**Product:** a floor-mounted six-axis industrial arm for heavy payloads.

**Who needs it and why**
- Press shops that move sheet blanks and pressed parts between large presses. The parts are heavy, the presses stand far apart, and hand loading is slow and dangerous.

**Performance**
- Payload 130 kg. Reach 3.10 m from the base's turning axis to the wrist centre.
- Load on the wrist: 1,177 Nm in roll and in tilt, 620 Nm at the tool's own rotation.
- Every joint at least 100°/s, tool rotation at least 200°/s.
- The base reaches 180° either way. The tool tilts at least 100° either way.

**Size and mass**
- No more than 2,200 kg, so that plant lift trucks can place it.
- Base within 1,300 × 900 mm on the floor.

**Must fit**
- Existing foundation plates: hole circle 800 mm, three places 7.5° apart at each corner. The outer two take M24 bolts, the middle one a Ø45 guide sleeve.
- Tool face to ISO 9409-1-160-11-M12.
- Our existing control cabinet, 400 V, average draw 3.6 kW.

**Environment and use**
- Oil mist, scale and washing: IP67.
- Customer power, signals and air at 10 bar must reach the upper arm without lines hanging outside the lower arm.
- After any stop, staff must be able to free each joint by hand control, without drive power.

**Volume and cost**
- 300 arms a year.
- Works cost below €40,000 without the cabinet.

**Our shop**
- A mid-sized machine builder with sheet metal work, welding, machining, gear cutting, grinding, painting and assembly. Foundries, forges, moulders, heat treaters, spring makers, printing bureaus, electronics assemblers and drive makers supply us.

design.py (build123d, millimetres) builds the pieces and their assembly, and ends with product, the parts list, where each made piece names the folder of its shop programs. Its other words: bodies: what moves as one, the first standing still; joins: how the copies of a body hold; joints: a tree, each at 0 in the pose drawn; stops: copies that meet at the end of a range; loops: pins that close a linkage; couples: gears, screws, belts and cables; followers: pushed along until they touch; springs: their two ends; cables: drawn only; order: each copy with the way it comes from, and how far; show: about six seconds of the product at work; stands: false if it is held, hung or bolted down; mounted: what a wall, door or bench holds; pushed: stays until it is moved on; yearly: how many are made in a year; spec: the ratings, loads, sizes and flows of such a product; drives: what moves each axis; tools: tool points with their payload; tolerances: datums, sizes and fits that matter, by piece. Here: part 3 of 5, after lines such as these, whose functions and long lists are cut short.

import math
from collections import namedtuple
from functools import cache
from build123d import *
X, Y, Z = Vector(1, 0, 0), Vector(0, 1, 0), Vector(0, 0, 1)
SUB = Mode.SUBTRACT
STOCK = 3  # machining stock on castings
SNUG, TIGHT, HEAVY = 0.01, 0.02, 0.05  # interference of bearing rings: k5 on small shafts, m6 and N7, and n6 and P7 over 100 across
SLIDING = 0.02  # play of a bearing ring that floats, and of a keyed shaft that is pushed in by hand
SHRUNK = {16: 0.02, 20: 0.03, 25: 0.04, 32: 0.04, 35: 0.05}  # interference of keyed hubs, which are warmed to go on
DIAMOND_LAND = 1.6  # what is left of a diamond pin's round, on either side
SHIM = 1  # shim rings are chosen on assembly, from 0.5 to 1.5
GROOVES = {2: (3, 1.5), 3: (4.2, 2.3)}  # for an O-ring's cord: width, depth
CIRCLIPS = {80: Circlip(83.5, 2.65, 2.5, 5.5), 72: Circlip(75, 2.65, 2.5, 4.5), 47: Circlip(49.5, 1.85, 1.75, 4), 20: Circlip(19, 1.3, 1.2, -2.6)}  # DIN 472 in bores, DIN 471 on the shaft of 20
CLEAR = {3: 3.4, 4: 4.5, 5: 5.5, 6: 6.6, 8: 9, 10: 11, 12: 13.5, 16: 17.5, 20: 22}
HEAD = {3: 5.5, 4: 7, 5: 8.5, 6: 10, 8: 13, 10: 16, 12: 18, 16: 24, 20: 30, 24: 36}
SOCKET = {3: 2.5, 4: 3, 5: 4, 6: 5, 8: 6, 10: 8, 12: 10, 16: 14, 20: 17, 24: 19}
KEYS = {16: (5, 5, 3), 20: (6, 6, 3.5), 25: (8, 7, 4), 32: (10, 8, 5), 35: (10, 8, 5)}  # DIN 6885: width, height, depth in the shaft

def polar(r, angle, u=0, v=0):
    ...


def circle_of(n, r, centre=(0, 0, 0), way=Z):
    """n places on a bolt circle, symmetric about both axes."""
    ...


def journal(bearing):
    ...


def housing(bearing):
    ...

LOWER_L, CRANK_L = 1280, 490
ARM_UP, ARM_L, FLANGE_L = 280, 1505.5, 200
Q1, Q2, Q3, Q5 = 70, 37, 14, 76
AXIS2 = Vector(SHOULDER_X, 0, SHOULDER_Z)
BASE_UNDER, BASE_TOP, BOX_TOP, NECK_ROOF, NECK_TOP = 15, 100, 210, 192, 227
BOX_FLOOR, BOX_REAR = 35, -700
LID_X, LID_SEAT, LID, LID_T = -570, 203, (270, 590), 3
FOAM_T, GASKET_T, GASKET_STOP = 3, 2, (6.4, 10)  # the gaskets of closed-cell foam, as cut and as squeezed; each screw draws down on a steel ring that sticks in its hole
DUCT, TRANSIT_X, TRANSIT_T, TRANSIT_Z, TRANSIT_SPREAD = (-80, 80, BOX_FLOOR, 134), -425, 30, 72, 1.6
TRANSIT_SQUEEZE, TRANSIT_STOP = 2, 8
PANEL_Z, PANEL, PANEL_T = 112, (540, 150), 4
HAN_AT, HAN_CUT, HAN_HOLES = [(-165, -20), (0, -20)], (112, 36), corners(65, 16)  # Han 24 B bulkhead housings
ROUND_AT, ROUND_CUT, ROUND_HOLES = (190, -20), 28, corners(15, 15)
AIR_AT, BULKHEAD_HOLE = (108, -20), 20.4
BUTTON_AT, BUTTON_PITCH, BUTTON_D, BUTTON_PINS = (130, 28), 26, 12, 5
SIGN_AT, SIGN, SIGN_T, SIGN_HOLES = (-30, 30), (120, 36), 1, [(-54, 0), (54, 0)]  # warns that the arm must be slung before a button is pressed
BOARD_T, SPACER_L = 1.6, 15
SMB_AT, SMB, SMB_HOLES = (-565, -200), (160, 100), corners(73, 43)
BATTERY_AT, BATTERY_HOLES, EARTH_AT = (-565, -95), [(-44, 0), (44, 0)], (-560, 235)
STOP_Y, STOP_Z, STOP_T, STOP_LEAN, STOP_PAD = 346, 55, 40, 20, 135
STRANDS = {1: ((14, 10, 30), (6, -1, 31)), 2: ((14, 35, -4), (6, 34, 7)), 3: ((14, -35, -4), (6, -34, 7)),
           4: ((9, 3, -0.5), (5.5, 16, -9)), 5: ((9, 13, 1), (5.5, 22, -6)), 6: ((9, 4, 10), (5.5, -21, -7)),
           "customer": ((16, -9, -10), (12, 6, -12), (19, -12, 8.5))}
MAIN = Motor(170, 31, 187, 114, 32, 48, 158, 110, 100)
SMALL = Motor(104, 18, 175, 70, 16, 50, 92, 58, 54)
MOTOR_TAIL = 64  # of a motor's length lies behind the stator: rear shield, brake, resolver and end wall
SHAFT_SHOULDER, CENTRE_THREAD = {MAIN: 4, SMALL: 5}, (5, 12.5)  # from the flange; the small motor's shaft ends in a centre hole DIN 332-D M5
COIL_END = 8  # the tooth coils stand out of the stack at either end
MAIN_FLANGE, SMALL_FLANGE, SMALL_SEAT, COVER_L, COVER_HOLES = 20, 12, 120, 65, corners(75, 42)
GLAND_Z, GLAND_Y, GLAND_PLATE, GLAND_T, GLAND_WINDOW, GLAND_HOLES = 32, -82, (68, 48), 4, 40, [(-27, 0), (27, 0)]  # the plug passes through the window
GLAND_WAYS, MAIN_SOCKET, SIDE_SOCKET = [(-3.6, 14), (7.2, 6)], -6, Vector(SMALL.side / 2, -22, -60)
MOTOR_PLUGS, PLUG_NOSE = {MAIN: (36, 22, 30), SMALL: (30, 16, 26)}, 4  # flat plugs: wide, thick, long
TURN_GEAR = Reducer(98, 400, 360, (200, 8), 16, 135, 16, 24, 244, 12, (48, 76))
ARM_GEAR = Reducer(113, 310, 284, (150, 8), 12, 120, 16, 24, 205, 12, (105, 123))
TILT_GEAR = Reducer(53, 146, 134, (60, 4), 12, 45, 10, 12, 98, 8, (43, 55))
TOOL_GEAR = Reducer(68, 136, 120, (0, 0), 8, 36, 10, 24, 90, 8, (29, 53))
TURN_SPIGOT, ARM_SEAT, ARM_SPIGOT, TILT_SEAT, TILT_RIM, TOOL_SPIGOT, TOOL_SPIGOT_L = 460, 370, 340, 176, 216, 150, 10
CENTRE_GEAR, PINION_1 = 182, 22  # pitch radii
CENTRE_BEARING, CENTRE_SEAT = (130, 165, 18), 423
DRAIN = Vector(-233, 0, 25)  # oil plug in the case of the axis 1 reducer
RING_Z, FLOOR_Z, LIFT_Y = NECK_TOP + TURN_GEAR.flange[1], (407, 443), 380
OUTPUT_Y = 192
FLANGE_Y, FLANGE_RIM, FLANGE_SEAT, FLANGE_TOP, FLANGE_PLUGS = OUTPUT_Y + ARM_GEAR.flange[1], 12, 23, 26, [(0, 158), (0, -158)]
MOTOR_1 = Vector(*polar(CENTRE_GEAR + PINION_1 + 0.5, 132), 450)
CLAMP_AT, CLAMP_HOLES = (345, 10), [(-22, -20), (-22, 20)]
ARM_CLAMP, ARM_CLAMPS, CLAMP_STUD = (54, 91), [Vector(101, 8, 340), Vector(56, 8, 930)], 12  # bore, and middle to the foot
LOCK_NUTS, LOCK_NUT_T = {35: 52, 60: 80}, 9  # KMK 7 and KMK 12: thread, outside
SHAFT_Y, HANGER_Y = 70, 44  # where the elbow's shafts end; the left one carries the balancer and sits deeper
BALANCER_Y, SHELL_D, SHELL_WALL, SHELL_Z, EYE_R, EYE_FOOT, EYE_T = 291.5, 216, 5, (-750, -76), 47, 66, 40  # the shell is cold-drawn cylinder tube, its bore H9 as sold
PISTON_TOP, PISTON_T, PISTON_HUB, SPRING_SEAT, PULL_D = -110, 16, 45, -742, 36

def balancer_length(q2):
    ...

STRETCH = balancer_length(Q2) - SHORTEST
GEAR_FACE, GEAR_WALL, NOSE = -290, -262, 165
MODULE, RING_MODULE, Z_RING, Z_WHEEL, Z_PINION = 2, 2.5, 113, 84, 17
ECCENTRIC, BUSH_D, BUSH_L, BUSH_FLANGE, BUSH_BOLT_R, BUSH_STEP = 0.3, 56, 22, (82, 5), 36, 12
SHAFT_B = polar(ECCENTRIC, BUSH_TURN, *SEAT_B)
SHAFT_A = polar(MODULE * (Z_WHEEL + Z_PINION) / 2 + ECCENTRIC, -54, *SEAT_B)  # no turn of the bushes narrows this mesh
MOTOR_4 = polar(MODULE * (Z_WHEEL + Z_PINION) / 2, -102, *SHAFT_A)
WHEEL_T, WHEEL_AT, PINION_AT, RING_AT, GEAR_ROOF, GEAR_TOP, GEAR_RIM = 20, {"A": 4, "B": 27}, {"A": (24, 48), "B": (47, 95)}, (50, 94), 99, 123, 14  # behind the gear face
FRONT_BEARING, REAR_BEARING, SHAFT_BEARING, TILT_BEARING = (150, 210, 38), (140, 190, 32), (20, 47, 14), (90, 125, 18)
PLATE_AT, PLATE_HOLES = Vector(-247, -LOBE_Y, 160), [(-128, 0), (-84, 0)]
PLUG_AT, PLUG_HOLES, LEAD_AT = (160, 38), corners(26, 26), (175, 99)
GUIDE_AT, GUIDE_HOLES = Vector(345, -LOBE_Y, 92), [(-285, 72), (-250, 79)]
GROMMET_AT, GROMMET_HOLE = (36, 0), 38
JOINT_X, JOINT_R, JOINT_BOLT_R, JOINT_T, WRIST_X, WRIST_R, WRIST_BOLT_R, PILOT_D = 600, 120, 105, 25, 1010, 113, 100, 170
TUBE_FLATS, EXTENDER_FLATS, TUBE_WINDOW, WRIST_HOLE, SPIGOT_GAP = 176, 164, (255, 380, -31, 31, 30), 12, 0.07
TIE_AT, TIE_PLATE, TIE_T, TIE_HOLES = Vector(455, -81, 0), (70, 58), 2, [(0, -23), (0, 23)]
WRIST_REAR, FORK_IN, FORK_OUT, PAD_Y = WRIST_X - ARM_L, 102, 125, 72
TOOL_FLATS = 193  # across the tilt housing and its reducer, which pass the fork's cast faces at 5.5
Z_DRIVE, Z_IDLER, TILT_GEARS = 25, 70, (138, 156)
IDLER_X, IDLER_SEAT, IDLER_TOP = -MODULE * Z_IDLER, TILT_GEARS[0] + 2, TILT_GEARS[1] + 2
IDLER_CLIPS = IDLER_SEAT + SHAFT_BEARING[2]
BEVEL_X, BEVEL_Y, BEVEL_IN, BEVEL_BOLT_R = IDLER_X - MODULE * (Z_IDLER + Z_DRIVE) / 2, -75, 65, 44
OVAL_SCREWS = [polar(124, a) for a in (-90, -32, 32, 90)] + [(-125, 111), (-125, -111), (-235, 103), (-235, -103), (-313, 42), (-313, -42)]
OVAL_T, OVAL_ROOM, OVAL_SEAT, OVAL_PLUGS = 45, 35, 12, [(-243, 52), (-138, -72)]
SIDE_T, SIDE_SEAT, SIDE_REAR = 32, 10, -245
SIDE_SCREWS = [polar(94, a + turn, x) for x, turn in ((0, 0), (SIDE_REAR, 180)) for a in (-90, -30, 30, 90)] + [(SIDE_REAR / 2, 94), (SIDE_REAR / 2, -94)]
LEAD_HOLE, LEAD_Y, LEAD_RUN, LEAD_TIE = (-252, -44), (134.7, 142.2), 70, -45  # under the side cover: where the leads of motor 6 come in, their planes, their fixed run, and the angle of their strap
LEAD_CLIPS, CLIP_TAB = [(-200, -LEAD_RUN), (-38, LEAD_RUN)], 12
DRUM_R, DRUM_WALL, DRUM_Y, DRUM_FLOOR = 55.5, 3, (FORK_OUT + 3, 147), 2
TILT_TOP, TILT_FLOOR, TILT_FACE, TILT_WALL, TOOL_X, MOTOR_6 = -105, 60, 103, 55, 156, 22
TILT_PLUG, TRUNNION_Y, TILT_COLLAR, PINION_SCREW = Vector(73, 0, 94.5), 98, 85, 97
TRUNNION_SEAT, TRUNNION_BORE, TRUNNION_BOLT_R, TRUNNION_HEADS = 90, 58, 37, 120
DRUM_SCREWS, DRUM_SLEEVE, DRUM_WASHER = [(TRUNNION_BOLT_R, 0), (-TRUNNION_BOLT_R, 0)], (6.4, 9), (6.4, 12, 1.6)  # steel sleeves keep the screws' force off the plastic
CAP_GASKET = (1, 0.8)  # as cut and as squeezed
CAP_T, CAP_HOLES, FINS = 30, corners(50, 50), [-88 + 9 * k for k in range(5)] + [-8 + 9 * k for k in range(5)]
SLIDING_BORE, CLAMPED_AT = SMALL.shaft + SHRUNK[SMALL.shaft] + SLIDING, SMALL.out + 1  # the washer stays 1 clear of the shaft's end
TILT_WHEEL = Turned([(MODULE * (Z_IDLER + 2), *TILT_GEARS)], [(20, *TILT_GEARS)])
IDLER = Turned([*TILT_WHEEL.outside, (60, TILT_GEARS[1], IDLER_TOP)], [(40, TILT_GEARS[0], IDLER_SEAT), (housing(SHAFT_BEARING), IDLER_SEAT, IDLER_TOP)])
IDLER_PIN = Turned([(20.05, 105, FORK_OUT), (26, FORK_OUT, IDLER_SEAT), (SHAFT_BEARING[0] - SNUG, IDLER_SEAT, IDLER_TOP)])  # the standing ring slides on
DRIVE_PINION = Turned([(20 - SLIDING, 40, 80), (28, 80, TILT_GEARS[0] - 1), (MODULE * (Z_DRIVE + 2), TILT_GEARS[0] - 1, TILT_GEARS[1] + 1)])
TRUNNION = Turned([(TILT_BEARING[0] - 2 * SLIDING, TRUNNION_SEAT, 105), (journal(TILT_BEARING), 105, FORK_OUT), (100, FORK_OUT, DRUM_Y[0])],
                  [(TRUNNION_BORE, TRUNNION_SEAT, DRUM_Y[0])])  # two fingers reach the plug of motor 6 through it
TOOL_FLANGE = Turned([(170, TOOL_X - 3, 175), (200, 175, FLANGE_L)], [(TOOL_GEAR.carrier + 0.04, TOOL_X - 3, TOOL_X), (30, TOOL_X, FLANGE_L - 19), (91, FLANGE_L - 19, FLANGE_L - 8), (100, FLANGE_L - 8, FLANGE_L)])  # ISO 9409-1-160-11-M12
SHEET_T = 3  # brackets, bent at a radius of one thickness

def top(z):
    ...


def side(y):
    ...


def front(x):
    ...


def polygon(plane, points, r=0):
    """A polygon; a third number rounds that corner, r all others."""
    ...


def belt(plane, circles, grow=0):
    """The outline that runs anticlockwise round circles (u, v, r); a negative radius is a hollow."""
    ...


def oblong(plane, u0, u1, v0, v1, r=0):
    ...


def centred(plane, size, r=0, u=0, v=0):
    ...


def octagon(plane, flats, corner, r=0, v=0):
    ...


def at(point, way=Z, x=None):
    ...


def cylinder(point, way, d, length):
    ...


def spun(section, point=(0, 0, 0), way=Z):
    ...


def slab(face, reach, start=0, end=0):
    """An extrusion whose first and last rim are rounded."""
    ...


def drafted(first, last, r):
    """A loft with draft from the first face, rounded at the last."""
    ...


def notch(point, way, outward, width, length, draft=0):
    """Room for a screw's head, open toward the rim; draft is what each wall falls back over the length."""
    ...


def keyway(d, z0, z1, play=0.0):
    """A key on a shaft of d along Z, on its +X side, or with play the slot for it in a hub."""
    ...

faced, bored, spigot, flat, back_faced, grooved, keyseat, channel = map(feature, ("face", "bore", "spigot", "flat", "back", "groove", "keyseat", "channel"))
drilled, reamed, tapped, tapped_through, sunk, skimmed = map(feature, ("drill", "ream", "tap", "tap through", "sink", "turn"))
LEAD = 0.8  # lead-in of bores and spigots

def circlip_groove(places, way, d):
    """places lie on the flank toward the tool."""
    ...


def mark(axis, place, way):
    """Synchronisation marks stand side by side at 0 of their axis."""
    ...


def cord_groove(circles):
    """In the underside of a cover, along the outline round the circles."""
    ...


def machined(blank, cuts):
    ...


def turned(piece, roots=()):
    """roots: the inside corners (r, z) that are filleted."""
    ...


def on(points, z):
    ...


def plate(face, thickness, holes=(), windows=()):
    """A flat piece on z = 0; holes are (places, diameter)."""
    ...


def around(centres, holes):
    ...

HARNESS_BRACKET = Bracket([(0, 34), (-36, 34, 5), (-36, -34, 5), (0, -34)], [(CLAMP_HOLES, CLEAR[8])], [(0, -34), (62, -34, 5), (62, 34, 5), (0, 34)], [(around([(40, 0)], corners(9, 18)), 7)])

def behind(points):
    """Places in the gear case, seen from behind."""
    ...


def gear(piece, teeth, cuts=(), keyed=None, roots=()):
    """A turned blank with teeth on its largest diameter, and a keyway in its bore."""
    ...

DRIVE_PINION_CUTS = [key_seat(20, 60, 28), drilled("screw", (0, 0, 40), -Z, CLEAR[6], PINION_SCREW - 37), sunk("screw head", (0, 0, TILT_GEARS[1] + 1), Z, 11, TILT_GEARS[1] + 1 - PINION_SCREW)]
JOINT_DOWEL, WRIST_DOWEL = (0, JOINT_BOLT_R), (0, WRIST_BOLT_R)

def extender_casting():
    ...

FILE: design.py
EXTENDER_CUTS = [
    skimmed("rear spigot", (0, 0, 0), X, [(60, JOINT_X - 12), (60, JOINT_X - 7), (80 - SPIGOT_GAP - LEAD, JOINT_X - 7), (80 - SPIGOT_GAP, JOINT_X - 7 + LEAD), (80 - SPIGOT_GAP, JOINT_X), (125, JOINT_X), (125, JOINT_X - 12)]),
    skimmed("front spigot", (0, 0, 0), X, [(60, WRIST_X + 12), (60, WRIST_X + 7), (PILOT_D / 2 - SPIGOT_GAP - LEAD, WRIST_X + 7), (PILOT_D / 2 - SPIGOT_GAP, WRIST_X + 7 - LEAD), (PILOT_D / 2 - SPIGOT_GAP, WRIST_X), (118, WRIST_X), (118, WRIST_X + 12)]),
    tapped("flange screws", circle_of(8, JOINT_BOLT_R, (JOINT_X, 0, 0), X), -X, 12, 21),
    reamed("flange dowel", (JOINT_X, *JOINT_DOWEL), -X, 10, 13),
    drilled("wrist screws", circle_of(8, WRIST_BOLT_R, (WRIST_X, 0, 0), X), X, WRIST_HOLE, 24),
    back_faced("wrist screw seats", circle_of(8, WRIST_BOLT_R, (WRIST_X - 20, 0, 0), X), X, 18, inner=WRIST_HOLE, above=3),
    reamed("wrist dowel", (WRIST_X, *WRIST_DOWEL), X, 10, 13),
]


def make_arm_extender():
    return machined(extender_casting(), EXTENDER_CUTS)


# ======== Wrist
OVAL = [(0, 0, 135), (-122, 272, -150), (-217, 0, 118), (-122, -272, -150)]
SIDE = [(0, 0, 105), (SIDE_REAR, 0, 105)]
SIDE_FACE = (226 - SIDE_REAR, 226, 10)
OVAL_CORD, SIDE_CORD = [(0, 0, 114.5), (BEVEL_X, 0, 79)], [(u, v, r - 20.5) for u, v, r in SIDE]
WRIST_ROWS = [(WRIST_REAR + 25, 110, 108), (-420, 111, 100), (-360, 113, 76), (-300, 114, 54), (-230, 114, 44), (-165, 114, 40)]  # x, half size, corner radius


def on_side(points, y):
    return [(u, y, v) for u, v in points]


@cache
def wrist_casting():
    with BuildPart() as part:
        loft([centred(front(x), (2 * half, 2 * half), r) for x, half, r in WRIST_ROWS])
        for s in (1, -1):  # room for the tool flange at full tilt
            extrude(polygon(side(-130), [(-160, s * 66), (-200, s * 124), (-160, s * 124)]), 260, dir=Y, mode=SUB)
        add(spun([(0, WRIST_REAR - STOCK), (WRIST_R + 1, WRIST_REAR - STOCK), (WRIST_R + 1, WRIST_REAR + 36, 8), (100, WRIST_REAR + 52), (0, WRIST_REAR + 52)], way=X))
        add(slab(belt(side(-FORK_IN), OVAL), -Y * (FORK_OUT + STOCK - FORK_IN), start=10))
        add(slab(belt(side(FORK_IN), SIDE), Y * (FORK_OUT + STOCK - FORK_IN), start=8))
        loft([centred(front(x), (2 * half, 2 * half), r) for x, half, r in [(WRIST_REAR + 32, 88, 86), (-420, 96, 84), (-360, 98, 62), (-300, 99, 42), (-212, 99, 32)]], mode=SUB)
        add(drafted(centred(front(-212), (198, 198), 32), centred(front(-179), (194, 130), 32), 5), mode=SUB)
        add(cylinder((WRIST_REAR - 5, 0, 0), X, PILOT_D - 2 * STOCK, 45), mode=SUB)
        add(cylinder((BEVEL_X, BEVEL_Y + STOCK, 0), -Y, 106, 40))
        add([cylinder((0, -140, 0), Y, TILT_SEAT - 2 * STOCK, 60), cylinder((0, 90, 0), Y, TILT_BEARING[1] - 2 * STOCK, 50), cylinder((BEVEL_X, -140, 0), Y, 64 - 2 * STOCK, 80), cylinder(on_side([LEAD_HOLE], 85)[0], Y, 60, 60)], mode=SUB)
    return part.part


WRIST_CUTS = [
    faced("rear face", (WRIST_REAR, 0, 0), -X, 234, inner=150),
    bored("extender pilot", (WRIST_REAR, 0, 0), -X, PILOT_D, 9),
    flat("gear side", (-100, -FORK_OUT, 0), -Y, (486, 286, 10)),
    faced("reducer recess", (0, -PAD_Y - TILT_GEAR.flange[0], 0), -Y, TILT_RIM + 2, inner=156, above=11),
    bored("reducer seat", (0, -PAD_Y - TILT_GEAR.flange[0], 0), -Y, TILT_SEAT, 15),
    bored("bevel gear pilot", (BEVEL_X, -FORK_OUT, 0), -Y, 64, FORK_OUT + BEVEL_Y + STOCK + 1),
    back_faced("bevel gear seat", (BEVEL_X, BEVEL_Y, 0), -Y, 108, inner=64),
    flat("cable side", (SIDE_REAR / 2, FORK_OUT, 0), Y, SIDE_FACE),
    bored("support bearing seat", (0, FORK_OUT, 0), Y, housing(TILT_BEARING), FORK_OUT - FORK_IN + 1),
    tapped("extender screws", circle_of(8, WRIST_BOLT_R, (WRIST_REAR, 0, 0), X), -X, 10, 19),
    reamed("extender dowel", (WRIST_REAR, *WRIST_DOWEL), -X, 10, 13),
    tapped_through("reducer screws", circle_of(TILT_GEAR.screws, TILT_GEAR.screw_r, (0, -PAD_Y - TILT_GEAR.flange[0], 0), Y), -Y, 8, 14),
    drilled("bevel gear screws", circle_of(4, BEVEL_BOLT_R, (BEVEL_X, -FORK_OUT, 0), Y), -Y, CLEAR[8], FORK_OUT + BEVEL_Y + 1),
    reamed("idler pin", (IDLER_X, -FORK_OUT, 0), -Y, 20, FORK_OUT - FORK_IN + 1),
    tapped("gear cover screws", on_side(OVAL_SCREWS, -FORK_OUT), -Y, 8, 14),
    tapped("side cover screws", on_side(SIDE_SCREWS, FORK_OUT), Y, 6, 12),
    tapped("lead clips", on_side(around(LEAD_CLIPS, [(CLIP_TAB, 0)]), FORK_OUT), Y, 4, 9),
    mark(5, (0, FORK_IN + 15, SIDE[0][2]), Z),
]


def make_wrist_housing():
    return machined(wrist_casting(), WRIST_CUTS)


def screw_notches(points, rear, seat, width):
    return [notch((u, v, seat + 2), Z, Vector(u - min(0, max(rear, u)), v), width, 40, draft=1) for u, v in points]


@cache
def wrist_cover_casting():
    with BuildPart() as part:
        loft([belt(top(z), OVAL, grow) for z, grow in ((-STOCK, 0), (10, -1), (23, -6), (34, -15), (41, -25), (OVAL_T, -36))])
        add(drafted(belt(top(-5), [(0, 0, 112), (BEVEL_X, 0, 76)]), belt(top(OVAL_ROOM), [(0, 0, 100), (BEVEL_X, 0, 62)]), 5), mode=SUB)
        add(screw_notches(OVAL_SCREWS, OVAL[2][0], OVAL_SEAT, 19), mode=SUB)
        add(spun([(0, OVAL_T - 3), (81, OVAL_T - 3, 3), (86, OVAL_T + 1), (0, OVAL_T + 1)]), mode=SUB)
    return part.part


WRIST_COVER_CUTS = [
    flat("joint face", (-100, 0, 0), -Z, (486, 286, 10)),
    cord_groove(OVAL_CORD),
    faced("screw seats", on(OVAL_SCREWS, OVAL_SEAT), Z, 16, above=3),
    faced("plug seats", on(OVAL_PLUGS, OVAL_T - 2), Z, 32, above=3),
    drilled("screws", on(OVAL_SCREWS, 0), -Z, CLEAR[8], OVAL_SEAT + 1),
    tapped_through("oil plugs", on(OVAL_PLUGS, OVAL_T - 2), Z, 18, 12),
]


def make_wrist_cover():
    return machined(wrist_cover_casting(), WRIST_COVER_CUTS)


@cache
def side_cover_casting():
    with BuildPart() as part:
        loft([belt(top(z), SIDE, grow) for z, grow in ((-STOCK, 0), (9, -1), (20, -6), (28, -14), (SIDE_T, -24))])
        add(drafted(belt(top(-5), SIDE, -23.5), belt(top(SIDE_T - 6), SIDE, -27), 5), mode=SUB)
        add(screw_notches(SIDE_SCREWS, SIDE_REAR, SIDE_SEAT, 15), mode=SUB)
    return part.part


SIDE_COVER_CUTS = [
    flat("joint face", (SIDE_REAR / 2, 0, 0), -Z, SIDE_FACE),
    cord_groove(SIDE_CORD),
    faced("screw seats", on(SIDE_SCREWS, SIDE_SEAT), Z, 12.5, above=3),
    drilled("screws", on(SIDE_SCREWS, 0), -Z, CLEAR[6], SIDE_SEAT + 1),
]


def make_side_cover():
    return machined(side_cover_casting(), SIDE_COVER_CUTS)


def make_tilt_wheel():
    return gear(TILT_WHEEL, Z_IDLER, keyed=20)


def make_idler():
    return gear(IDLER, Z_IDLER, [circlip_groove((0, 0, IDLER_CLIPS + CIRCLIPS[47].width), Z, 47)])


def make_idler_pin():
    return built(turned(IDLER_PIN), [ring(CIRCLIPS[20].groove, 22, IDLER_CLIPS, IDLER_CLIPS + CIRCLIPS[20].width)])


def make_drive_pinion():
    return gear(DRIVE_PINION, Z_DRIVE, DRIVE_PINION_CUTS)


# The trunnion slides into its pilot by hand. Its six screws hold the joint shut to 1200 Nm, against 290; the drum's two threads serve to draw it out
TRUNNION_CUTS = [sunk("screw heads", circle_of(6, TRUNNION_BOLT_R, Z * DRUM_Y[0]), Z, 11, DRUM_Y[0] - TRUNNION_HEADS),
                 drilled("screws", circle_of(6, TRUNNION_BOLT_R, Z * TRUNNION_SEAT), -Z, CLEAR[6], TRUNNION_HEADS - TRUNNION_SEAT + 1),
                 tapped("drum screws", on(DRUM_SCREWS, DRUM_Y[0]), Z, 6, 12)]


def make_trunnion():
    return machined(turned(TRUNNION), TRUNNION_CUTS)


def make_lead_drum():
    """The leads of motor 6 wind onto it, are strapped to its wall through the slot, and turn in through the gap."""
    (foot, rim), bore, inside = DRUM_Y, TRUNNION_BORE / 2, DRUM_R - DRUM_WALL
    floor = foot + DRUM_FLOOR
    with BuildPart() as part:
        revolve(polygon(Plane.XZ, [(bore, foot), (DRUM_R + 9, foot), (DRUM_R + 9, floor, 1), (DRUM_R, floor), (DRUM_R, rim - 1.8), (DRUM_R + 4, rim - 1.8, 0.8), (DRUM_R + 4, rim),
                                   (inside, rim), (inside, floor), (bore, floor, 1.5)]), Axis.Z)
        extrude(polygon(top(floor), [polar(r, LEAD_TIE - a) for r, a in ((45, 14), (80, 14), (80, 68), (45, 68))]), rim - floor, dir=Z, mode=SUB)
        extrude(Rot(0, 0, LEAD_TIE) * oblong(top(floor), inside - 1, DRUM_R + 1, -3, 3), 2, dir=Z, mode=SUB)
        with Locations(*on(DRUM_SCREWS, floor)):
            Hole(DRUM_SLEEVE[1] / 2 + 0.15)
    return part.part


@cache
def tilt_casting():
    """X runs along axis 6 to the tool flange, Y along axis 5."""
    with BuildPart() as part:
        add(spun([(0, 22), (66, 22), (96, 52, 30), (97, 96), (99, 98), (99, TILT_FACE + STOCK), (0, TILT_FACE + STOCK)], way=X))
        add(cylinder((0, -PAD_Y - STOCK, 0), -Y, 166, 40), mode=SUB)
        add(spun([(0, -PAD_Y - STOCK), (68, -PAD_Y - STOCK), (68, PAD_Y, 5), (54, PAD_Y, 5), (53, TRUNNION_Y + STOCK), (0, TRUNNION_Y + STOCK)], way=Y))
        add(spun([(50, 84), (TILT_COLLAR, 86, 2), (TILT_COLLAR, TRUNNION_Y - 2, 2), (50, TRUNNION_Y - 2)], way=Y))  # collar with the mark of axis 5
        extrude(centred(front(TILT_TOP - STOCK), (122, 122), 13, 0, MOTOR_6), TILT_FLOOR - TILT_TOP + STOCK, dir=X)
        for x in FINS:
            extrude(polygon(front(x), [(-50, MOTOR_6 + 55), (50, MOTOR_6 + 55), (46, MOTOR_6 + 63, 3), (0, MOTOR_6 + 79, 8), (-46, MOTOR_6 + 63, 3)]), 4.5, dir=X)
        add(cylinder(TILT_PLUG, Z, 28, 10), mode=SUB)
        for y in (-61, 61):  # ribs beside the motor
            for x in (-76, -46):
                extrude(centred(front(x), (8, 96), 3, y, MOTOR_6), 5, dir=X)
            extrude(centred(front(TILT_TOP + 4), (9, 6), 2, y, MOTOR_6 + 40), 120, dir=X)
        extrude(octagon(front(TILT_TOP - 10), SMALL.side + 6, SMALL.corner + 1, 4, MOTOR_6), TILT_FLOOR - TILT_TOP + 11, dir=X, mode=SUB)
        add(cylinder((TILT_FLOOR - STOCK, 0, MOTOR_6), X, SMALL_SEAT - 2, 10))
        add(slab(oblong(front(TILT_FACE - 12), -28, 28, -64, -45, 9), -X * 50, end=5), mode=SUB)  # oil pocket
        add(cylinder((0, -TILT_WALL, 0), Y, 108, TILT_WALL + 48), mode=SUB)
        add(spun([(0, -26), (58, -26), (60, -14), (67, -14), (67, -8), (TOOL_SPIGOT / 2 - STOCK, -8), (TOOL_SPIGOT / 2 - STOCK, 10), (0, 10)], (TILT_FACE, 0, 0), X), mode=SUB)
        add([cylinder((40, 0, MOTOR_6), X, SMALL.pilot - 2 * STOCK, 45), cylinder((TILT_FACE - 26, 0, MOTOR_6), X, 88, 20)], mode=SUB)
        add([cylinder((0, 40, 0), Y, TRUNNION_BORE, 70), cylinder((0, TRUNNION_SEAT + STOCK, 0), Y, TILT_BEARING[0] - 2 * STOCK, 20)], mode=SUB)
    return part.part


TILT_CUTS = [
    faced("reducer face", (TILT_FACE, 0, 0), X, 204, inner=130),
    bored("reducer pilot", (TILT_FACE, 0, 0), X, TOOL_SPIGOT, TOOL_SPIGOT_L + 1),
    faced("room for the carrier", (TOOL_X - TOOL_GEAR.length - 1.5, 0, 0), X, TOOL_GEAR.carrier + 3, inner=100, above=6),
    bored("motor pilot", (TILT_FACE - 26, 0, MOTOR_6), X, SMALL.pilot, TILT_FACE - 26 - TILT_FLOOR + STOCK + 1),
    back_faced("motor seat", (TILT_FLOOR, 0, MOTOR_6), X, SMALL_SEAT, inner=SMALL.pilot),
    flat("cap face", (TILT_TOP, 0, MOTOR_6), -X, (140, 140, 10)),
    faced("reducer pad", (0, -PAD_Y, 0), -Y, TILT_GEAR.carrier + 4),
    faced("trunnion boss", (0, TRUNNION_Y, 0), Y, 112, inner=60),
    bored("axis 5 reducer pilot", (0, -PAD_Y, 0), -Y, TILT_GEAR.pilot[0], TILT_GEAR.pilot[1] + 1),
    bored("trunnion seat", (0, TRUNNION_Y, 0), Y, TILT_BEARING[0], TRUNNION_Y - TRUNNION_SEAT),
    tapped("trunnion screws", circle_of(6, TRUNNION_BOLT_R, Y * TRUNNION_SEAT, Y), Y, 6, 12),
    *[flat("room for the fork", (88, s * TOOL_FLATS / 2, 0), Y * s, (56, 64, 10)) for s in (1, -1)],
    tapped("reducer screws", circle_of(TOOL_GEAR.screws, TOOL_GEAR.screw_r, (TILT_FACE, 0, 0), X), X, 8, 13.5),
    tapped("motor screws", circle_of(4, SMALL.bolts, (TILT_FLOOR, 0, MOTOR_6), X), -X, 6, 10),
    mark(5, (0, 91, TILT_COLLAR), Z),
    tapped("oil plug", TILT_PLUG, Z, 18, 10),
    drilled("oil way", TILT_PLUG - Z * 10, Z, 10, 36),
    tapped("cap screws", [(TILT_TOP, u, MOTOR_6 + v) for u, v in CAP_HOLES], -X, 5, 12),
    tapped_through("axis 5 reducer bolts", circle_of(TILT_GEAR.bolts, TILT_GEAR.bolt_r, (0, -PAD_Y, 0), Y), -Y, TILT_GEAR.bolt, PAD_Y - TILT_WALL),
]


def make_tilt_housing():
    return machined(tilt_casting(), TILT_CUTS)


@cache
def tilt_cap_casting():
    with BuildPart() as part:
        add(drafted(centred(top(-STOCK), (122, 122), 16), centred(top(CAP_T), (118, 118), 16), 12))
        add(drafted(octagon(top(-5), SMALL.side + 6, SMALL.corner + 2, 6), octagon(top(CAP_T - 8), SMALL.side + 3, SMALL.corner + 2, 6), 4), mode=SUB)
    return part.part


TILT_CAP_CUTS = [flat("joint face", (0, 0, 0), -Z, (140, 140, 10)), faced("screw seats", on(CAP_HOLES, 20), Z, 10, above=CAP_T - 19), drilled("screws", on(CAP_HOLES, 20), Z, CLEAR[5], 21)]


def make_tilt_cap():
    return machined(tilt_cap_casting(), TILT_CAP_CUTS)


def make_cap_gasket():
    return plate(centred(top(0), (122, 122), 16), CAP_GASKET[0], [(CAP_HOLES, CLEAR[5])], [octagon(top(0), SMALL.side + 6, SMALL.corner + 1, 4)])


TOOL_DOWELS = [polar(54, a) for a in (0, 135)]  # spring pins, their slits along the circle: they fit one way only, and back up the screws' friction
TOOL_FLANGE_CUTS = [
    reamed("carrier dowels", on(TOOL_DOWELS, TOOL_X), -Z, 10, 13),
    tapped("tool screws", [(*polar(80, a), FLANGE_L) for a in range(30, 360, 30)], Z, 12, 15),
    reamed("tool dowel", (80, 0, FLANGE_L), Z, 12, 15),
    drilled("screws", circle_of(TOOL_GEAR.bolts, TOOL_GEAR.bolt_r, (0, 0, FLANGE_L - 19)), Z, CLEAR[10], FLANGE_L - 18 - TOOL_X),
    *[tapped("calibration holes", (*polar(100, a), 188), Vector(*polar(1, a)), 6, 8) for a in (15, 105, 195, 285)],
    mark(6, (0, -TOOL_FLANGE.outside[0][0] / 2, TOOL_X + 4), -Y),
]


def make_tool_flange():
    return machined(turned(TOOL_FLANGE), TOOL_FLANGE_CUTS)


# ======== Bought parts, to their catalogue sizes
def ring(bore, outside, z0, z1):
    return spun([(bore / 2, z0), (outside / 2, z0), (outside / 2, z1), (bore / 2, z1)])


def hexagon(flats, z0, z1):
    return Solid.extrude(polygon(top(z0), [polar(flats / math.sqrt(3), a) for a in range(0, 360, 60)]), Z * (z1 - z0))


def groove(bore, cord, z, way):
    """For an O-ring, in the face at z; way is +1 if it goes up from there."""
    width, depth = GROOVES[cord]
    return ring(bore - 1, bore - 1 + 2 * width, *sorted((z, z + way * depth)))


def bores(points, d, z0, z1):
    return [cylinder((p[0], p[1], z0), Z, d, z1 - z0) for p in points]


def built(solids, less=()):
    with BuildPart() as part:
        add(solids)
        if less:
            add(list(less), mode=SUB)
    return part.part


def flat_circle(n, r):
    return [(p.X, p.Y) for p in circle_of(n, r)]


@cache
def make_screw(d, length):
    r, edge = HEAD[d] / 2, min(0.6, 0.12 * d)
    return built(spun([(0, -length), (d / 2 - edge, -length), (d / 2, edge - length), (d / 2, 0), (r, 0), (r, 0.9 * d), (r - 0.1 * d, d), (0, d)]), [hexagon(SOCKET[d], 0.45 * d, d)])


@cache
def make_inner_ring(size):
    bore, outside, width = size
    r, track, rib = (bore / 2 + f * (outside - bore) for f in (0, 0.11, 0.16))
    return built(spun([(r + LEAD, 0), (rib, 0), (rib, 2), (track, 2), (track, width - 2), (rib, width - 2), (rib, width), (r + LEAD, width), (r, width - LEAD), (r, LEAD)]))


@cache
def make_one_rib_ring(size):
    """The inner ring of a bearing that parts. It slides in with the end that has no rib, which lies on z = 0."""
    bore, outside, width = size
    r, track, rib = (bore / 2 + f * (outside - bore) for f in (0, 0.11, 0.16))
    return built(spun([(r + LEAD, 0), (track - LEAD, 0), (track, 2), (track, width - 2), (rib, width - 2), (rib, width), (r + LEAD, width), (r, width - LEAD), (r, LEAD)]))


@cache
def make_outer_ring(size):
    """With its rollers and cage."""
    bore, outside, width = size
    track, race, r = (bore / 2 + f * (outside - bore) for f in (0.11, 0.38, 0.5))
    low, high = 2.03, width - 2.03
    return built(spun([(track + 0.03, low), (race, low), (race, 0), (r - 0.5, 0), (r, 0.5), (r, width - 0.5), (r - 0.5, width), (race, width), (race, high), (track + 0.03, high)]))


@cache
def make_lip_seal(bore, outside, width):
    r, out = bore / 2, outside / 2
    return built(spun([(r, 3), (r + 2, 1), (r + 3, width - 2.5), (out - 2.5, width - 2.5), (out - 2.5, 0), (out, 0), (out, width), (r + 1, width)]))


@cache
def make_o_ring(bore, cord):
    return built(Solid.make_torus((bore + cord) / 2, cord / 2))


@cache
def make_dowel(d, length):
    return built(spun([(0, 0), (d / 2 - 0.5, 0), (d / 2, 1), (d / 2, length - 1), (d / 2 - 0.5, length), (0, length)]))


def make_diamond_pin(d, length, seat):
    """Round where it is pressed in. Its head locates along Y only; X points along the line to the dowel or pilot that it is paired with"""
    r, shank, head, land = d / 2, (d + TIGHT) / 2, (d - SLIDING) / 2, DIAMOND_LAND / 2
    with BuildPart() as part:
        revolve(polygon(Plane.XZ, [(0, 0), (r - 0.5, 0), (shank, 1), (shank, seat), (head, seat), (head, length - 1), (r - 0.5, length), (0, length)]), Axis.Z)
        for s in (1, -1):
            extrude(polygon(top(seat), [(s * u, s * v) for u, v in ((land, -r), (r + 1, -r), (r + 1, r), (land, r), (r - 1, 0))]), length - seat, dir=Z, mode=SUB)
    return part.part


@cache
def make_spring_pin(d, length):
    """ISO 8752, as it sits in its hole"""
    return built(make_dowel(d, length), [cylinder((0, 0, 0), Z, 0.6 * d, length), Solid.extrude(oblong(top(0), 0, d, -0.4, 0.4), Z * length)])


@cache
def make_key(d, length):
    width, height, _ = KEYS[d]
    return built(Solid.extrude(centred(top(0), (width, length), width / 2), Z * height))


@cache
def make_oil_plug():
    return built(spun([(0, -9), (9, -9), (9, 0), (12, 0), (12, 4), (11, 5), (0, 5)]), [hexagon(8, -2, 5)])


@cache
def make_damper(d, height):
    return built(spun([(0, -15), (5, -15), (5, 0), (d / 2, 0), (d / 2, height - 6), (d / 2 - 4, height, 3), (0, height)]))


@cache
def make_cable_clamp(bore, foot):
    """The leads run along Z, and its stud points along X."""
    return built([cylinder((0, 0, -10), Z, bore + 8, 20), cylinder((0, 0, 0), X, 14, foot), cylinder((0, 0, 0), X, 8, foot + CLAMP_STUD)], [cylinder((0, 0, -10), Z, bore, 20)])


@cache
def make_lead_clip():
    """It stands on z = 0 and grips the two leads of motor 6, which run along X."""
    leads = [cylinder((-5, 0, y - FORK_OUT), X, d, 10) for y, (d, *_) in zip(LEAD_Y, STRANDS[6])]
    return built([slab(polygon(front(-5), [(-5.7, 0), (5.7, 0), (5.7, 21.5, 5), (-5.7, 21.5, 5)]), X * 10), slab(oblong(top(0), 0, CLIP_TAB + 5, -5, 5, 2), Z)], leads + bores([(CLIP_TAB, 0)], CLEAR[4], 0, 1))


def make_edge_guard():
    edge = 2 * SHEET_T + HARNESS_BRACKET.leg[1][0]
    return built(Solid.extrude(oblong(side(-28), 0, 3 * SHEET_T, edge - 8, edge + 5, 4), Y * 56), [Solid.extrude(oblong(side(-28), SHEET_T + 0.1, 2 * SHEET_T - 0.1, edge - 9, edge), Y * 56)])


def make_breather():
    return built([cylinder((0, 0, -10), Z, 12, 10), hexagon(17, 0, 4), spun([(0, 4), (8, 4), (8, 8, 2), (0, 8)])])


@cache
def make_set_screw(d, length):
    return built(spun([(0, -length), (d / 2 - 0.6, -length), (d / 2, 0.6 - length), (d / 2, 0), (0, 0)]), [hexagon(d / 2, -0.4 * length, 0)])


@cache
def make_gland():
    return built([slab(centred(top(0), GLAND_PLATE, 10), Z * GLAND_T), hexagon(29, GLAND_T, 9), spun([(0, 9), (13, 9), (14, 11), (14, 17), (12, 24), (0, 24)])],
                 [*[cylinder((u, 0, 0), Z, d + 0.2, 30) for u, d in GLAND_WAYS], *bores(GLAND_HOLES, CLEAR[5], 0, GLAND_T)])


@cache
def make_bulkhead():
    return built([cylinder((0, 0, -14), Z, 20, 14), cylinder((0, 0, 0), Z, 30, 3), hexagon(24, 3, 9), spun([(0, 9), (10, 9), (11.5, 11), (11.5, 22), (10, 26), (0, 26)])],
                 [cylinder((0, 0, -15), Z, 12.5, 50), groove(*O_RINGS["Bulkhead"], 0, 1)])


@cache
def make_lock_nut(d):
    r = LOCK_NUTS[d] / 2
    return built(spun([(d / 2, 0), (r - 4, 0), (r, 2.3), (r, LOCK_NUT_T), (d / 2, LOCK_NUT_T)]), [Rot(0, 0, a) * Solid.extrude(oblong(top(0), r - 2, r + 2, -2.5, 2.5), Z * LOCK_NUT_T) for a in range(0, 360, 90)])


@cache
def make_circlip(d):
    seat, _, t, band = CIRCLIPS[d]
    s, b = math.copysign(1, band), abs(band)
    lugs = [polar(r := seat / 2 - band - s, k * math.degrees(math.asin(2 * b / r))) for k in (1, -1)]
    return built([ring(*sorted((seat - 2 * band, seat - 0.04 * s)), 0, t), *bores(lugs, 1.5 * b, 0, t)], [Solid.extrude(oblong(top(0), 0, seat, -1.4 * b, 1.4 * b), Z * t), *bores(lugs, 0.6 * b, 0, t)])


@cache
def make_washer(bore, outside, thickness=SHIM):
    return built(ring(bore, outside, 0, thickness))


@cache
def make_nut(d, flats, height):
    return built(hexagon(flats, 0, height), [cylinder((0, 0, 0), Z, d, height)])


def make_cord(circles):
    """An O-ring of 2, as it lies in a cover's groove."""
    path = belt(top(GROOVES[2][1] / 2), circles).outer_wire()
    with BuildPart() as part:
        with BuildSketch(Plane(path @ 0, z_dir=path % 0)):
            Circle(1)
        sweep(path=path)
    return part.part

def make_grommet():
    r, hole = GROMMET_HOLE / 2 - 3, GROMMET_HOLE / 2
    return built(spun([(r, -2.5, 1.5), (hole + 0.2, -2.5), (hole + 1.2, 0), (hole, 0), (hole, SHEET_T), (hole + 4, SHEET_T), (hole + 4, SHEET_T + 2.5, 1), (r, SHEET_T + 2.5, 1.5)]))


def make_cable_transit():
    """It shuts the box off from the duct, and grips each lead. It stands against a shoulder, and its screws swell it into the cast wall."""
    block = Solid.extrude(oblong(front(TRANSIT_X), *(size + TRANSIT_SQUEEZE * s for size, s in zip(DUCT, (-1, 1, -1, 1))), 18 + TRANSIT_SQUEEZE), X * TRANSIT_T)
    return built(block, [cylinder((TRANSIT_X, TRANSIT_SPREAD * u, TRANSIT_Z + TRANSIT_SPREAD * v), X, d, TRANSIT_T) for leads in STRANDS.values() for d, u, v in leads])


def make_earth_lug():
    return built([cylinder((0, 0, 0), Z, 15, 1.5), slab(oblong(top(0), 0, 16, -3.5, 3.5), Z * 1.5), cylinder((14, 0, 3.5), X, 7, 12)], [cylinder((0, 0, -1), Z, 8.4, 3)])


@cache
def make_han_socket():
    return built([slab(centred(top(0), (140, 43), 4), Z * 4), slab(centred(top(-16), (108, 33), 3), Z * 16), slab(centred(top(4), (119, 42), 5), Z * 25), *[cylinder((u, -24, 18), Y, 6, 48) for u in (-38, 38)]],
                 [slab(centred(top(14), (110, 34), 3), Z * 20), *bores(HAN_HOLES, CLEAR[4], -1, 5)])


def make_round_socket():
    return built([slab(centred(top(0), (38, 38), 3), Z * 4), cylinder((0, 0, -14), Z, 27, 38)], [cylinder((0, 0, 10), Z, 22, 20), *bores(ROUND_HOLES, CLEAR[4], -1, 5)])


def make_customer_plug():
    return built([slab(centred(top(0), (62, 62), 4), Z * 5), slab(centred(top(5), (44, 50), 8), Z * 70, end=6), spun([(0, 75), (19, 75), (19, 86), (22, 88), (22, 112), (17, 118), (0, 118)]), cylinder((0, 0, -14), Z, 42, 14)],
                 [cylinder((0, 0, 100), Z, 30, 20), *bores(PLUG_HOLES, CLEAR[4], -1, 6)])


@cache
def make_button():
    """Its collar and seal lie on the plate, at z = 0, and the collar stands above the button; its body reaches the board."""
    r, end = BUTTON_D / 2, -PANEL_T - SPACER_L
    return built(spun([(0, end), (r - 0.5, end), (r - 0.5, -10), (r, -10), (r, 0), (10, 0), (10, 8, 1), (7.5, 8), (7.5, 3), (5, 3), (5, 5.5, 1.5), (0, 5.5)]))


@cache
def make_spacer():
    return built([hexagon(7, 0, SPACER_L), cylinder((0, 0, -4), Z, 4, 4)], [cylinder((0, 0, 5), Z, 4, 11)])


def make_brake_sign():
    return plate(centred(top(0), SIGN, 3), SIGN_T, [(SIGN_HOLES, CLEAR[4])])


def make_battery():
    return built([slab(centred(top(0), (100, 20), 4), Z * 2), slab(centred(top(0), (72, 66), 5), Z * 36, end=4)], bores(BATTERY_HOLES, CLEAR[4], -1, 3))


# ---- O-rings, as (bore, cord)
O_RINGS = {"Axis 1": (464, 3), "Cable tube": (145, 3), "Flange": (361, 3), "Motor": (123, 3), "Motor cover": (154, 2), "Wrist motor": (74, 2), "Bevel gearbox": (68, 2), "Axis 5": (180, 2), "Axis 6": (156, 2),
           "Carrier outer": (270, 3), "Carrier inner": (200, 3), "Tilt outer": (110, 2), "Tilt inner": (68, 2), "Ring gear": (70, 2), "Bush": (BUSH_D, 2), "Bulkhead": (22, 2)}
OUTPUT_SEALS = {ARM_GEAR: ("Carrier outer", "Carrier inner"), TILT_GEAR: ("Tilt outer", "Tilt inner")}  # on either side of the output bolts, whose holes carry oil


def o_rings(name, places, z=0, way=-1):
    """In the groove of a bought part, whose face lies at z on each place."""
    bore, cord = O_RINGS[name]
    return [p * Pos(0, 0, z + way * GROOVES[cord][1] / 2) * make_o_ring(bore, cord) for p in places]


# ---- Servo motors: the flange lies on z = 0 and the shaft points to +Z
def motor_stack(m):
    """Where stator, rear shield, brake and resolver begin and end."""
    stator = MOTOR_TAIL - m.length
    return (stator, -25), (stator - 18, stator - 4), (stator - 44, stator - 18), (stator - 56, stator - 44)


def motor_bearings(m):
    return (m.shaft + 3, 2 * m.shaft + 8, -20, -6), (m.shaft - 4, 2 * m.shaft, *motor_stack(m)[1])


def socket_at(m, sideways=False):
    """The mouth of a motor's socket for power, brake and resolver."""
    if m is MAIN:
        return at((0, MAIN_SOCKET, -m.length - GLAND_Z), -Y, -X)
    return at(SIDE_SOCKET, X, Z) if sideways else at((0, 0, -m.length), -Z)


def plug_nose(m):
    """One cut corner keys it, and the barb of its latch holds it."""
    a, b = (size / 2 - 2 for size in MOTOR_PLUGS[m][:2])
    return [Solid.extrude(polygon(top(-PLUG_NOSE), [(a, b - 5), (a - 5, b), (-a, b, 3), (-a, -b, 3), (a, -b, 3)]), Z * PLUG_NOSE), Solid.extrude(centred(top(-PLUG_NOSE), (8, 2 * b + 1)), Z * 1.5)]


@cache
def make_motor_plug(m):
    width, thick, length = MOTOR_PLUGS[m]
    return built([*plug_nose(m), slab(centred(top(0), (width, thick), 6), Z * length, end=2)], [Solid.extrude(centred(top(-PLUG_NOSE), (width - 14, thick - 6.4)), Z * PLUG_NOSE)])


@cache
def make_motor_housing(m, sideways=False):
    (_, seat, z0, z1), (_, rear_seat, z2, z3) = motor_bearings(m)
    solids = [Solid.extrude(octagon(top(-m.length), m.side, m.corner, m.side / 14), Z * m.length), cylinder((0, 0, 0), Z, m.pilot, 4)]
    room = [cylinder((0, 0, z3), Z, m.stator, z0 - z3), cylinder((0, 0, z0), Z, seat, z1 - z0), cylinder((0, 0, z1), Z, m.shaft + 3.4, 20), cylinder((0, 0, z2), Z, rear_seat, z3 - z2),
            cylinder((0, 0, 6 - m.length), Z, m.stator, m.length + z2 - 6), *[socket_at(m, sideways) * solid for solid in plug_nose(m)]]
    if m is SMALL:
        return built(solids, [*room, *bores(flat_circle(4, m.bolts), CLEAR[6], -SMALL_FLANGE, 1), *[notch((*p, -SMALL_FLANGE), -Z, Vector(p), 11.5, m.length) for p in flat_circle(4, m.bolts)], groove(*O_RINGS["Wrist motor"], 0, -1)])
    solids += [Solid.extrude(octagon(top(-MAIN_FLANGE), m.side + 2, 9, 4), Z * MAIN_FLANGE), slab(oblong(top(-m.length), -24, 24, MAIN_SOCKET, 30, 4), -Z * (GLAND_Z + 17))]
    return built(solids, [*room, *bores(flat_circle(4, m.bolts), CLEAR[12], -MAIN_FLANGE, 1), *bores(flat_circle(4, m.bolts), 21, -m.length, -MAIN_FLANGE),
                          *bores(COVER_HOLES, 6, -m.length, 16 - m.length), groove(*O_RINGS["Motor"], 0, -1), groove(*O_RINGS["Motor cover"], -m.length, 1)])


@cache
def make_stator(m):
    z0, z1 = motor_stack(m)[0]
    r, out = m.gap / 2, m.stator / 2
    low, high = z0 + COIL_END, z1 - COIL_END
    return built(spun([(r + 3, z0, 3), (out - 6, z0, 3), (out - 6, low), (out, low), (out, high), (out - 6, high), (out - 6, z1, 3), (r + 3, z1, 3), (r + 3, high), (r, high), (r, low), (r + 3, low)]))


@cache
def make_rotor(m):
    (z0, z1), *_, (end, _) = motor_stack(m)
    (fore, *_), (rear, *_) = motor_bearings(m)
    low, high, shoulder, r = z0 + COIL_END, z1 - COIL_END, SHAFT_SHOULDER[m], (m.shaft + SHRUNK[m.shaft]) / 2
    return built([spun([(0, end), (rear / 2 - 0.03, end), (rear / 2 - 0.03, low), (m.gap / 2 - 0.8, low), (m.gap / 2 - 0.8, high), (fore / 2 - 0.03, high), (fore / 2 - 0.03, shoulder), (r, shoulder), (r, m.out), (0, m.out)]),
                  keyway(m.shaft, 14, m.out - 2)], [cylinder((0, 0, m.out), -Z, *CENTRE_THREAD)] if m is SMALL else [])


@cache
def make_motor_bearing(m, k):
    return built(ring(*motor_bearings(m)[k]))


@cache
def make_brake(m):
    z0, z1 = motor_stack(m)[2]
    return built(ring(m.shaft - 3.5, m.stator - 12, z0, z1), [ring(m.shaft + 14, m.stator - 11, z0 + 6, z0 + 7), ring(m.shaft + 14, m.stator - 11, z0 + 11, z0 + 12)])


@cache
def make_resolver(m):
    return built(ring(m.shaft - 3.5, m.shaft + 30, *motor_stack(m)[3]))


# ---- Cycloidal reducers: the output face lies on z = 0, the input side toward +Z
CASE_OUTSIDE = {
    TURN_GEAR: [(234, 2), (234, 48), (255, 48), (255, 76), (TURN_SPIGOT / 2 - 0.02, 76), (TURN_SPIGOT / 2 - 0.02, 88)],
    ARM_GEAR: [(ARM_SEAT / 2 - 0.02, 13), (ARM_SEAT / 2 - 0.02, 105), (222, 105), (222, 123), (ARM_SPIGOT / 2 - 0.02, 123), (ARM_SPIGOT / 2 - 0.02, 127.5)],
    TILT_GEAR: [(80, 6), (80, 28), (TILT_SEAT / 2 - 0.02, 28), (TILT_SEAT / 2 - 0.02, 43), (TILT_RIM / 2, 43), (TILT_RIM / 2, 55)],
    TOOL_GEAR: [(83, 4), (83, 29), (99, 29), (99, 53), (TOOL_SPIGOT / 2 - 0.02, 53), (TOOL_SPIGOT / 2 - 0.02, 53 + TOOL_SPIGOT_L)]}
CARRIER_SEAT = {ARM_GEAR: 96, TILT_GEAR: 43}  # at axis 5 the bolts' heads lie flush, and pass 1 under the case's end plate
CASE_SEALS = {TURN_GEAR: ("Axis 1", TURN_GEAR.flange[1], -1), ARM_GEAR: ("Flange", ARM_GEAR.flange[1], -1), TILT_GEAR: ("Axis 5", TILT_GEAR.flange[0], 1), TOOL_GEAR: ("Axis 6", TOOL_GEAR.flange[1], -1)}


def races(g):
    """The gear lies between the two main bearings; at axis 5 these are light, as the support bearing takes the tilting moment."""
    return [round(f * g.length) for f in ((0.13, 0.26, 0.77, 0.9) if g is TILT_GEAR else (0.2, 0.36, 0.66, 0.82))]


@cache
def make_reducer_case(g):
    outside, r, z = CASE_OUTSIDE[g], g.carrier / 2 + 0.2, races(g)
    solids = [spun([*outside, (r, outside[-1][1]), (r, z[2]), (g.core / 2 + 0.5, z[2]), (g.core / 2 + 0.5, z[1]), (r, z[1]), (r, outside[0][1])])]
    seal, *face = CASE_SEALS[g]
    less = [*bores(flat_circle(g.screws, g.screw_r), CLEAR[g.screw], *g.flange), groove(*O_RINGS[seal], *face)]
    if g is TURN_GEAR:
        less += [cylinder(DRAIN, -X, 26, 2), cylinder(DRAIN, X, 18, 12), cylinder(DRAIN, X, 8, 34)]
    if g is TOOL_GEAR:  # two flats for the fork, and the mark of axis 6
        less += [Solid.extrude(centred(front(s * TOOL_FLATS / 2), (60, 120)), X * s * 5) for s in (1, -1)] + [cylinder((0, outside[0][0] - 2, 10), Y, 5, 3)]
    if g is TILT_GEAR:  # its end plate carries the input shaft
        return built(solids + [ring(26.06, 156, 54, 62)], less + [Rot(0, 0, -Q5) * hole for hole in bores(flat_circle(g.bolts, g.bolt_r), HEAD[g.bolt] + 2, 54, 62)])
    return built(solids, less)


@cache
def make_main_bearing(g):
    z = races(g)
    return built(ring(g.core + 0.06, g.carrier + 0.4, 0, min(z[1] - z[0], z[3] - z[2]) - 0.1))


@cache
def make_carrier(g):
    r, core, z, bolts = g.carrier / 2, g.core / 2, races(g), flat_circle(g.bolts, g.bolt_r)
    solids = [spun([(0, 0), (r, 0), (r, z[0]), (core, z[0]), (core, z[3]), (r, z[3]), (r, g.length), (0, g.length)])] + ([cylinder((0, 0, 0), -Z, g.pilot[0] - 0.04, g.pilot[1])] if g.pilot[0] else [])
    d, z0 = {TURN_GEAR: (140, -9), ARM_GEAR: (60, 30), TILT_GEAR: (30, 19), TOOL_GEAR: (76, 34)}[g]
    less = [cylinder((0, 0, z0), Z, d, 200)] + ([groove(*O_RINGS["Cable tube"], -g.pilot[1], 1)] if g is TURN_GEAR else [])
    if g in CARRIER_SEAT:
        return built(solids, less + bores(bolts, CLEAR[g.bolt], -1, g.length) + bores(bolts, HEAD[g.bolt] + 1.5, CARRIER_SEAT[g], g.length) + [groove(*O_RINGS[name], 0, 1) for name in OUTPUT_SEALS[g]])
    return built(solids, less + bores(bolts, g.bolt, -1, 2 * g.bolt) + (bores([(u, -v) for u, v in TOOL_DOWELS], 10, 0, 12) if g is TOOL_GEAR else []))


def make_centre_gear():
    shoulder = CENTRE_SEAT - CENTRE_BEARING[2] - NECK_TOP
    return built([ring(114, 139.8, 53, 101), ring(114, 2 * CENTRE_GEAR, 101, 125), ring(114, 138, 125, shoulder), ring(114, journal(CENTRE_BEARING), shoulder, CENTRE_SEAT - NECK_TOP - 1)])


@cache
def make_input_gear(m, d, z0, z1):
    """It sits on the shaft of a motor, and is drawn from the motor's flange. On the small motor it slides up to the shoulder, and is clamped like the pinion of axis 4."""
    start, bore = (SHAFT_SHOULDER[m], SLIDING_BORE) if m is SMALL else (6, m.shaft)
    return built([cylinder((0, 0, start), Z, m.shaft + 12, max(m.out, z0) - start), cylinder((0, 0, z0), Z, d, z1 - z0)], [cylinder((0, 0, 5), Z, bore, m.out - 4), keyway(m.shaft, 5, m.out + 1, 0.3)])


def make_input_shaft():
    start, end = (y - PAD_Y for y in TILT_GEARS)
    return built([cylinder((0, 0, 19.1), Z, 29.9, 34.8), cylinder((0, 0, 53), Z, 26, start - 53), cylinder((0, 0, start), Z, 20 + SHRUNK[20], end - start), keyway(20, start, end)])


# ---- Bevel gearbox of axis 5, about the crossing of its shafts; each gear is drawn in one with its bearing
MOTOR_5_SCREWS = circle_of(4, SMALL.bolts, (-BEVEL_IN, 0, 0), X)


def make_bevel_case():
    return built([slab(oblong(front(-BEVEL_IN), -52, 52, -52, 52, 26), X * 14), slab(oblong(side(BEVEL_Y), -50, 42, -42, 42, 10), Y * (42 - BEVEL_Y)), cylinder((-52, 0, 0), X, 84, 4), cylinder((0, BEVEL_Y, 0), -Y, 63.96, 4)],
                 [cylinder((-BEVEL_IN, 0, 0), X, SMALL.pilot, 5), cylinder((-BEVEL_IN, 0, 0), X, 30.1, 40), cylinder((-34.5, 0, 0), X, 70, 55), cylinder((0, -34.5, 0), Y, 70, 35), cylinder((0, -90, 0), Y, 34.1, 60),
                  cylinder((11.95 - BEVEL_IN, 0, 0), X, 42.1, 14.1), cylinder((0, -45.95, 0), -Y, 47.1, 22.1),
                  at((0, BEVEL_Y, 0), -Y) * groove(*O_RINGS["Bevel gearbox"], 0, -1),
                  *[cylinder(p, X, 6, 14) for p in MOTOR_5_SCREWS], *[cylinder(p, Y, 8, 18) for p in circle_of(4, BEVEL_BOLT_R, (0, BEVEL_Y, 0), Y)]])


def make_bevel_input():
    """From the motor's flange."""
    r = (SMALL.shaft + SHRUNK[SMALL.shaft] + SLIDING) / 2
    return built(spun([(r, 6), (15, 6), (15, 12), (21, 12), (21, 26), (15, 26), (15, BEVEL_IN - 26.5), (26, BEVEL_IN - 26.5), (16.5, BEVEL_IN - 17), (r, BEVEL_IN - 17)]), [keyway(SMALL.shaft, 5, 60, 0.3)])


def make_bevel_output():
    return built(spun([(0, 17), (16.5, 17), (26, 26.5), (17, 26.5), (17, 46), (23.5, 46), (23.5, 68), (17, 68), (17, 80), (10, 80), (10, 39), (3, 39), (3, 24), (0, 24)]), [keyway(20, 39, 81, 0.3)])


# ======== Where the links stand
FRAME = Rot(0, 0, -90)
BASE = FRAME * Rot(0, 0, -Q1)
LOWER = FRAME * Pos(AXIS2) * Rot(0, Q2, 0)
CRANK = FRAME * Pos(AXIS2) * Rot(0, Q3, 0)
ROD = CRANK * Pos(-CRANK_L, 0, 0) * Rot(0, Q2 - Q3, 0)
UPPER = LOWER * Pos(0, 0, LOWER_L) * Rot(0, Q3 - Q2, 0)
TUBE = UPPER * Pos(0, 0, ARM_UP)
WRIST = TUBE * Pos(ARM_L, 0, 0)
TILT = WRIST * Rot(0, Q5, 0)
LEAN = math.degrees(math.asin(LOWER_L * math.sin(math.radians(Q2)) / balancer_length(Q2)))
BALANCER = LOWER * Pos(0, BALANCER_Y, LOWER_L) * Rot(0, LEAN - Q2, 0)
PISTON_AT = BALANCER * Pos(0, 0, PISTON_TOP - STRETCH)
EYES = [BALANCER * at((0, -EYE_T / 2, 0), Y, -X), BALANCER * at((0, -EYE_T / 2, -balancer_length(Q2)), Y, X)]
PIVOTS = [CRANK * at((-CRANK_L, 0, 0), Y), UPPER * at((-CRANK_L, 0, 0), Y)]
ELBOW = [UPPER * at((0, 0, 0), Y * s) for s in (1, -1)]
SHAFT_ENDS = [ELBOW[0] * Pos(0, 0, HANGER_Y), ELBOW[1] * Pos(0, 0, SHAFT_Y)]
STOP = BASE * Pos(0, STOP_Y, STOP_Z) * Rot(0, -STOP_LEAN, 0) * at((0, STOP_T / 2, 0), -Y)
STOP_PLATE = BASE * Pos(0, STOP_Y, STOP_PAD)
LID_AT = BASE * Pos(LID_X, 0, LID_SEAT + GASKET_T)
PANEL_AT = BASE * at((BOX_REAR - GASKET_T, 0, PANEL_Z), -X, -Y)
PANEL_FACE = PANEL_AT * Pos(0, 0, PANEL_T)
BRAKE_AT = PANEL_AT * Pos(*BUTTON_AT, -SPACER_L - BOARD_T)
SMB_PLACE = BASE * Pos(*SMB_AT, BOX_FLOOR + SPACER_L)
BATTERY, EARTH = BASE * Pos(*BATTERY_AT, BOX_FLOOR), BASE * at((*EARTH_AT, BOX_FLOOR), Z, -X)
CLAMP = FRAME * Pos(*CLAMP_AT, FLOOR_Z[1])
TURN_CASE, TURN_CARRIER = FRAME * Pos(0, 0, NECK_TOP), BASE * Pos(0, 0, NECK_TOP)
ARM_CASES = [FRAME * at(AXIS2 + Y * s * OUTPUT_Y, Y * s) for s in (1, -1)]
ARM_CARRIERS = [LOWER * at(Y * OUTPUT_Y, Y), CRANK * at(-Y * OUTPUT_Y, -Y)]
FLANGES = [p * Pos(0, 0, ARM_GEAR.flange[1]) for p in ARM_CASES]
MAIN_MOTORS = [FRAME * at(MOTOR_1, -Z, -Y)] + [FRAME * at(AXIS2 + Y * s * (FLANGE_Y + FLANGE_SEAT), -Y * s, X * s) for s in (1, -1)]
COVERS = [p * at((0, 0, -MAIN.length), -Z, -X) for p in MAIN_MOTORS]
GLANDS = [p * at((0, GLAND_Y, GLAND_Z), -Y) for p in COVERS]
GEARS = TUBE * at((GEAR_FACE, 0, 0), -X, -Y)
GEAR_SIDE = WRIST * at((0, 0, 0), -Y)
OVAL_AT, SIDE_AT = GEAR_SIDE * Pos(0, 0, FORK_OUT), WRIST * at((0, FORK_OUT, 0), Y)
TILT_CASE, TILT_CARRIER = GEAR_SIDE * Pos(0, 0, PAD_Y), TILT * at((0, -PAD_Y, 0), -Y)
TOOL_CASE, TOOL = TILT * at((TOOL_X, 0, 0), -X), TILT * at((0, 0, 0), X)
BEVEL = WRIST * Pos(BEVEL_X, 0, 0)
TRUNNION_AT, CLIPS = TILT * at((0, 0, 0), Y), [WRIST * at(p, Y) for p in on_side(LEAD_CLIPS, FORK_OUT)]
CAP = TILT * at((TILT_TOP - CAP_GASKET[1], 0, MOTOR_6), -X)
SMALL_MOTORS = [GEARS * at((*behind([MOTOR_4])[0], GEAR_FACE - GEAR_WALL - 1), Z, -Y), BEVEL * at((-BEVEL_IN, 0, 0), X), TILT * at((TILT_FLOOR, 0, MOTOR_6), X)]
PLUG_PLATE, GUIDE = UPPER * at(PLATE_AT, -Y, -X), UPPER * at(GUIDE_AT, -Y)
TIE = TUBE * at(TIE_AT, -Y)
PLUG_FACE = PLUG_PLATE * at((SHEET_T, 0, 2 * SHEET_T), -X, Z)
BULKHEADS = [PANEL_FACE * Pos(AIR_AT), PLUG_FACE * Pos(LEAD_AT)]


def train(stages):
    """The turn of each shaft at which its teeth mesh with the gear before; stages are (centre before, its teeth, centre, teeth)."""
    turns = [0]
    for a, teeth_a, b, teeth_b in stages:
        line = math.degrees(math.atan2(b[1] - a[1], b[0] - a[0]))
        turns.append(line + 180 - 180 / teeth_b - (turns[-1] - line) * teeth_a / teeth_b)
    return turns[1:]


AT_B, AT_A, AT_4 = behind([SHAFT_B, SHAFT_A, MOTOR_4])
TURN_B, TURN_A, TURN_4 = train([((0, 0), Z_RING, AT_B, Z_PINION), (AT_B, Z_WHEEL, AT_A, Z_PINION), (AT_A, Z_WHEEL, AT_4, Z_PINION)])
TURN_IDLER, TURN_DRIVE = train([((0, 0), Z_IDLER, (IDLER_X, 0), Z_IDLER), ((IDLER_X, 0), Z_IDLER, (BEVEL_X, 0), Z_DRIVE)])
SHAFTS = {"A": GEARS * Pos(*AT_A) * Rot(0, 0, TURN_A), "B": GEARS * Pos(*AT_B) * Rot(0, 0, TURN_B)}
SMALL_ROTORS = [SMALL_MOTORS[0] * Rot(0, 0, TURN_4 + 90), *SMALL_MOTORS[1:]]
IDLER_AT, DRIVE = GEAR_SIDE * Pos(IDLER_X, 0) * Rot(0, 0, TURN_IDLER), GEAR_SIDE * Pos(BEVEL_X, 0) * Rot(0, 0, TURN_DRIVE)
SHAFT_SEATS = [p * at((0, 0, z), Z * s) for z, s in ((-SHAFT_BEARING[2], 1), (GEAR_ROOF + SHAFT_BEARING[2], -1)) for p in SHAFTS.values()]
BEVEL_FACE, BEVEL_SCREWS = BEVEL * at((0, BEVEL_Y, 0), -Y), GEAR_SIDE * Pos(BEVEL_X, 0, FORK_OUT)
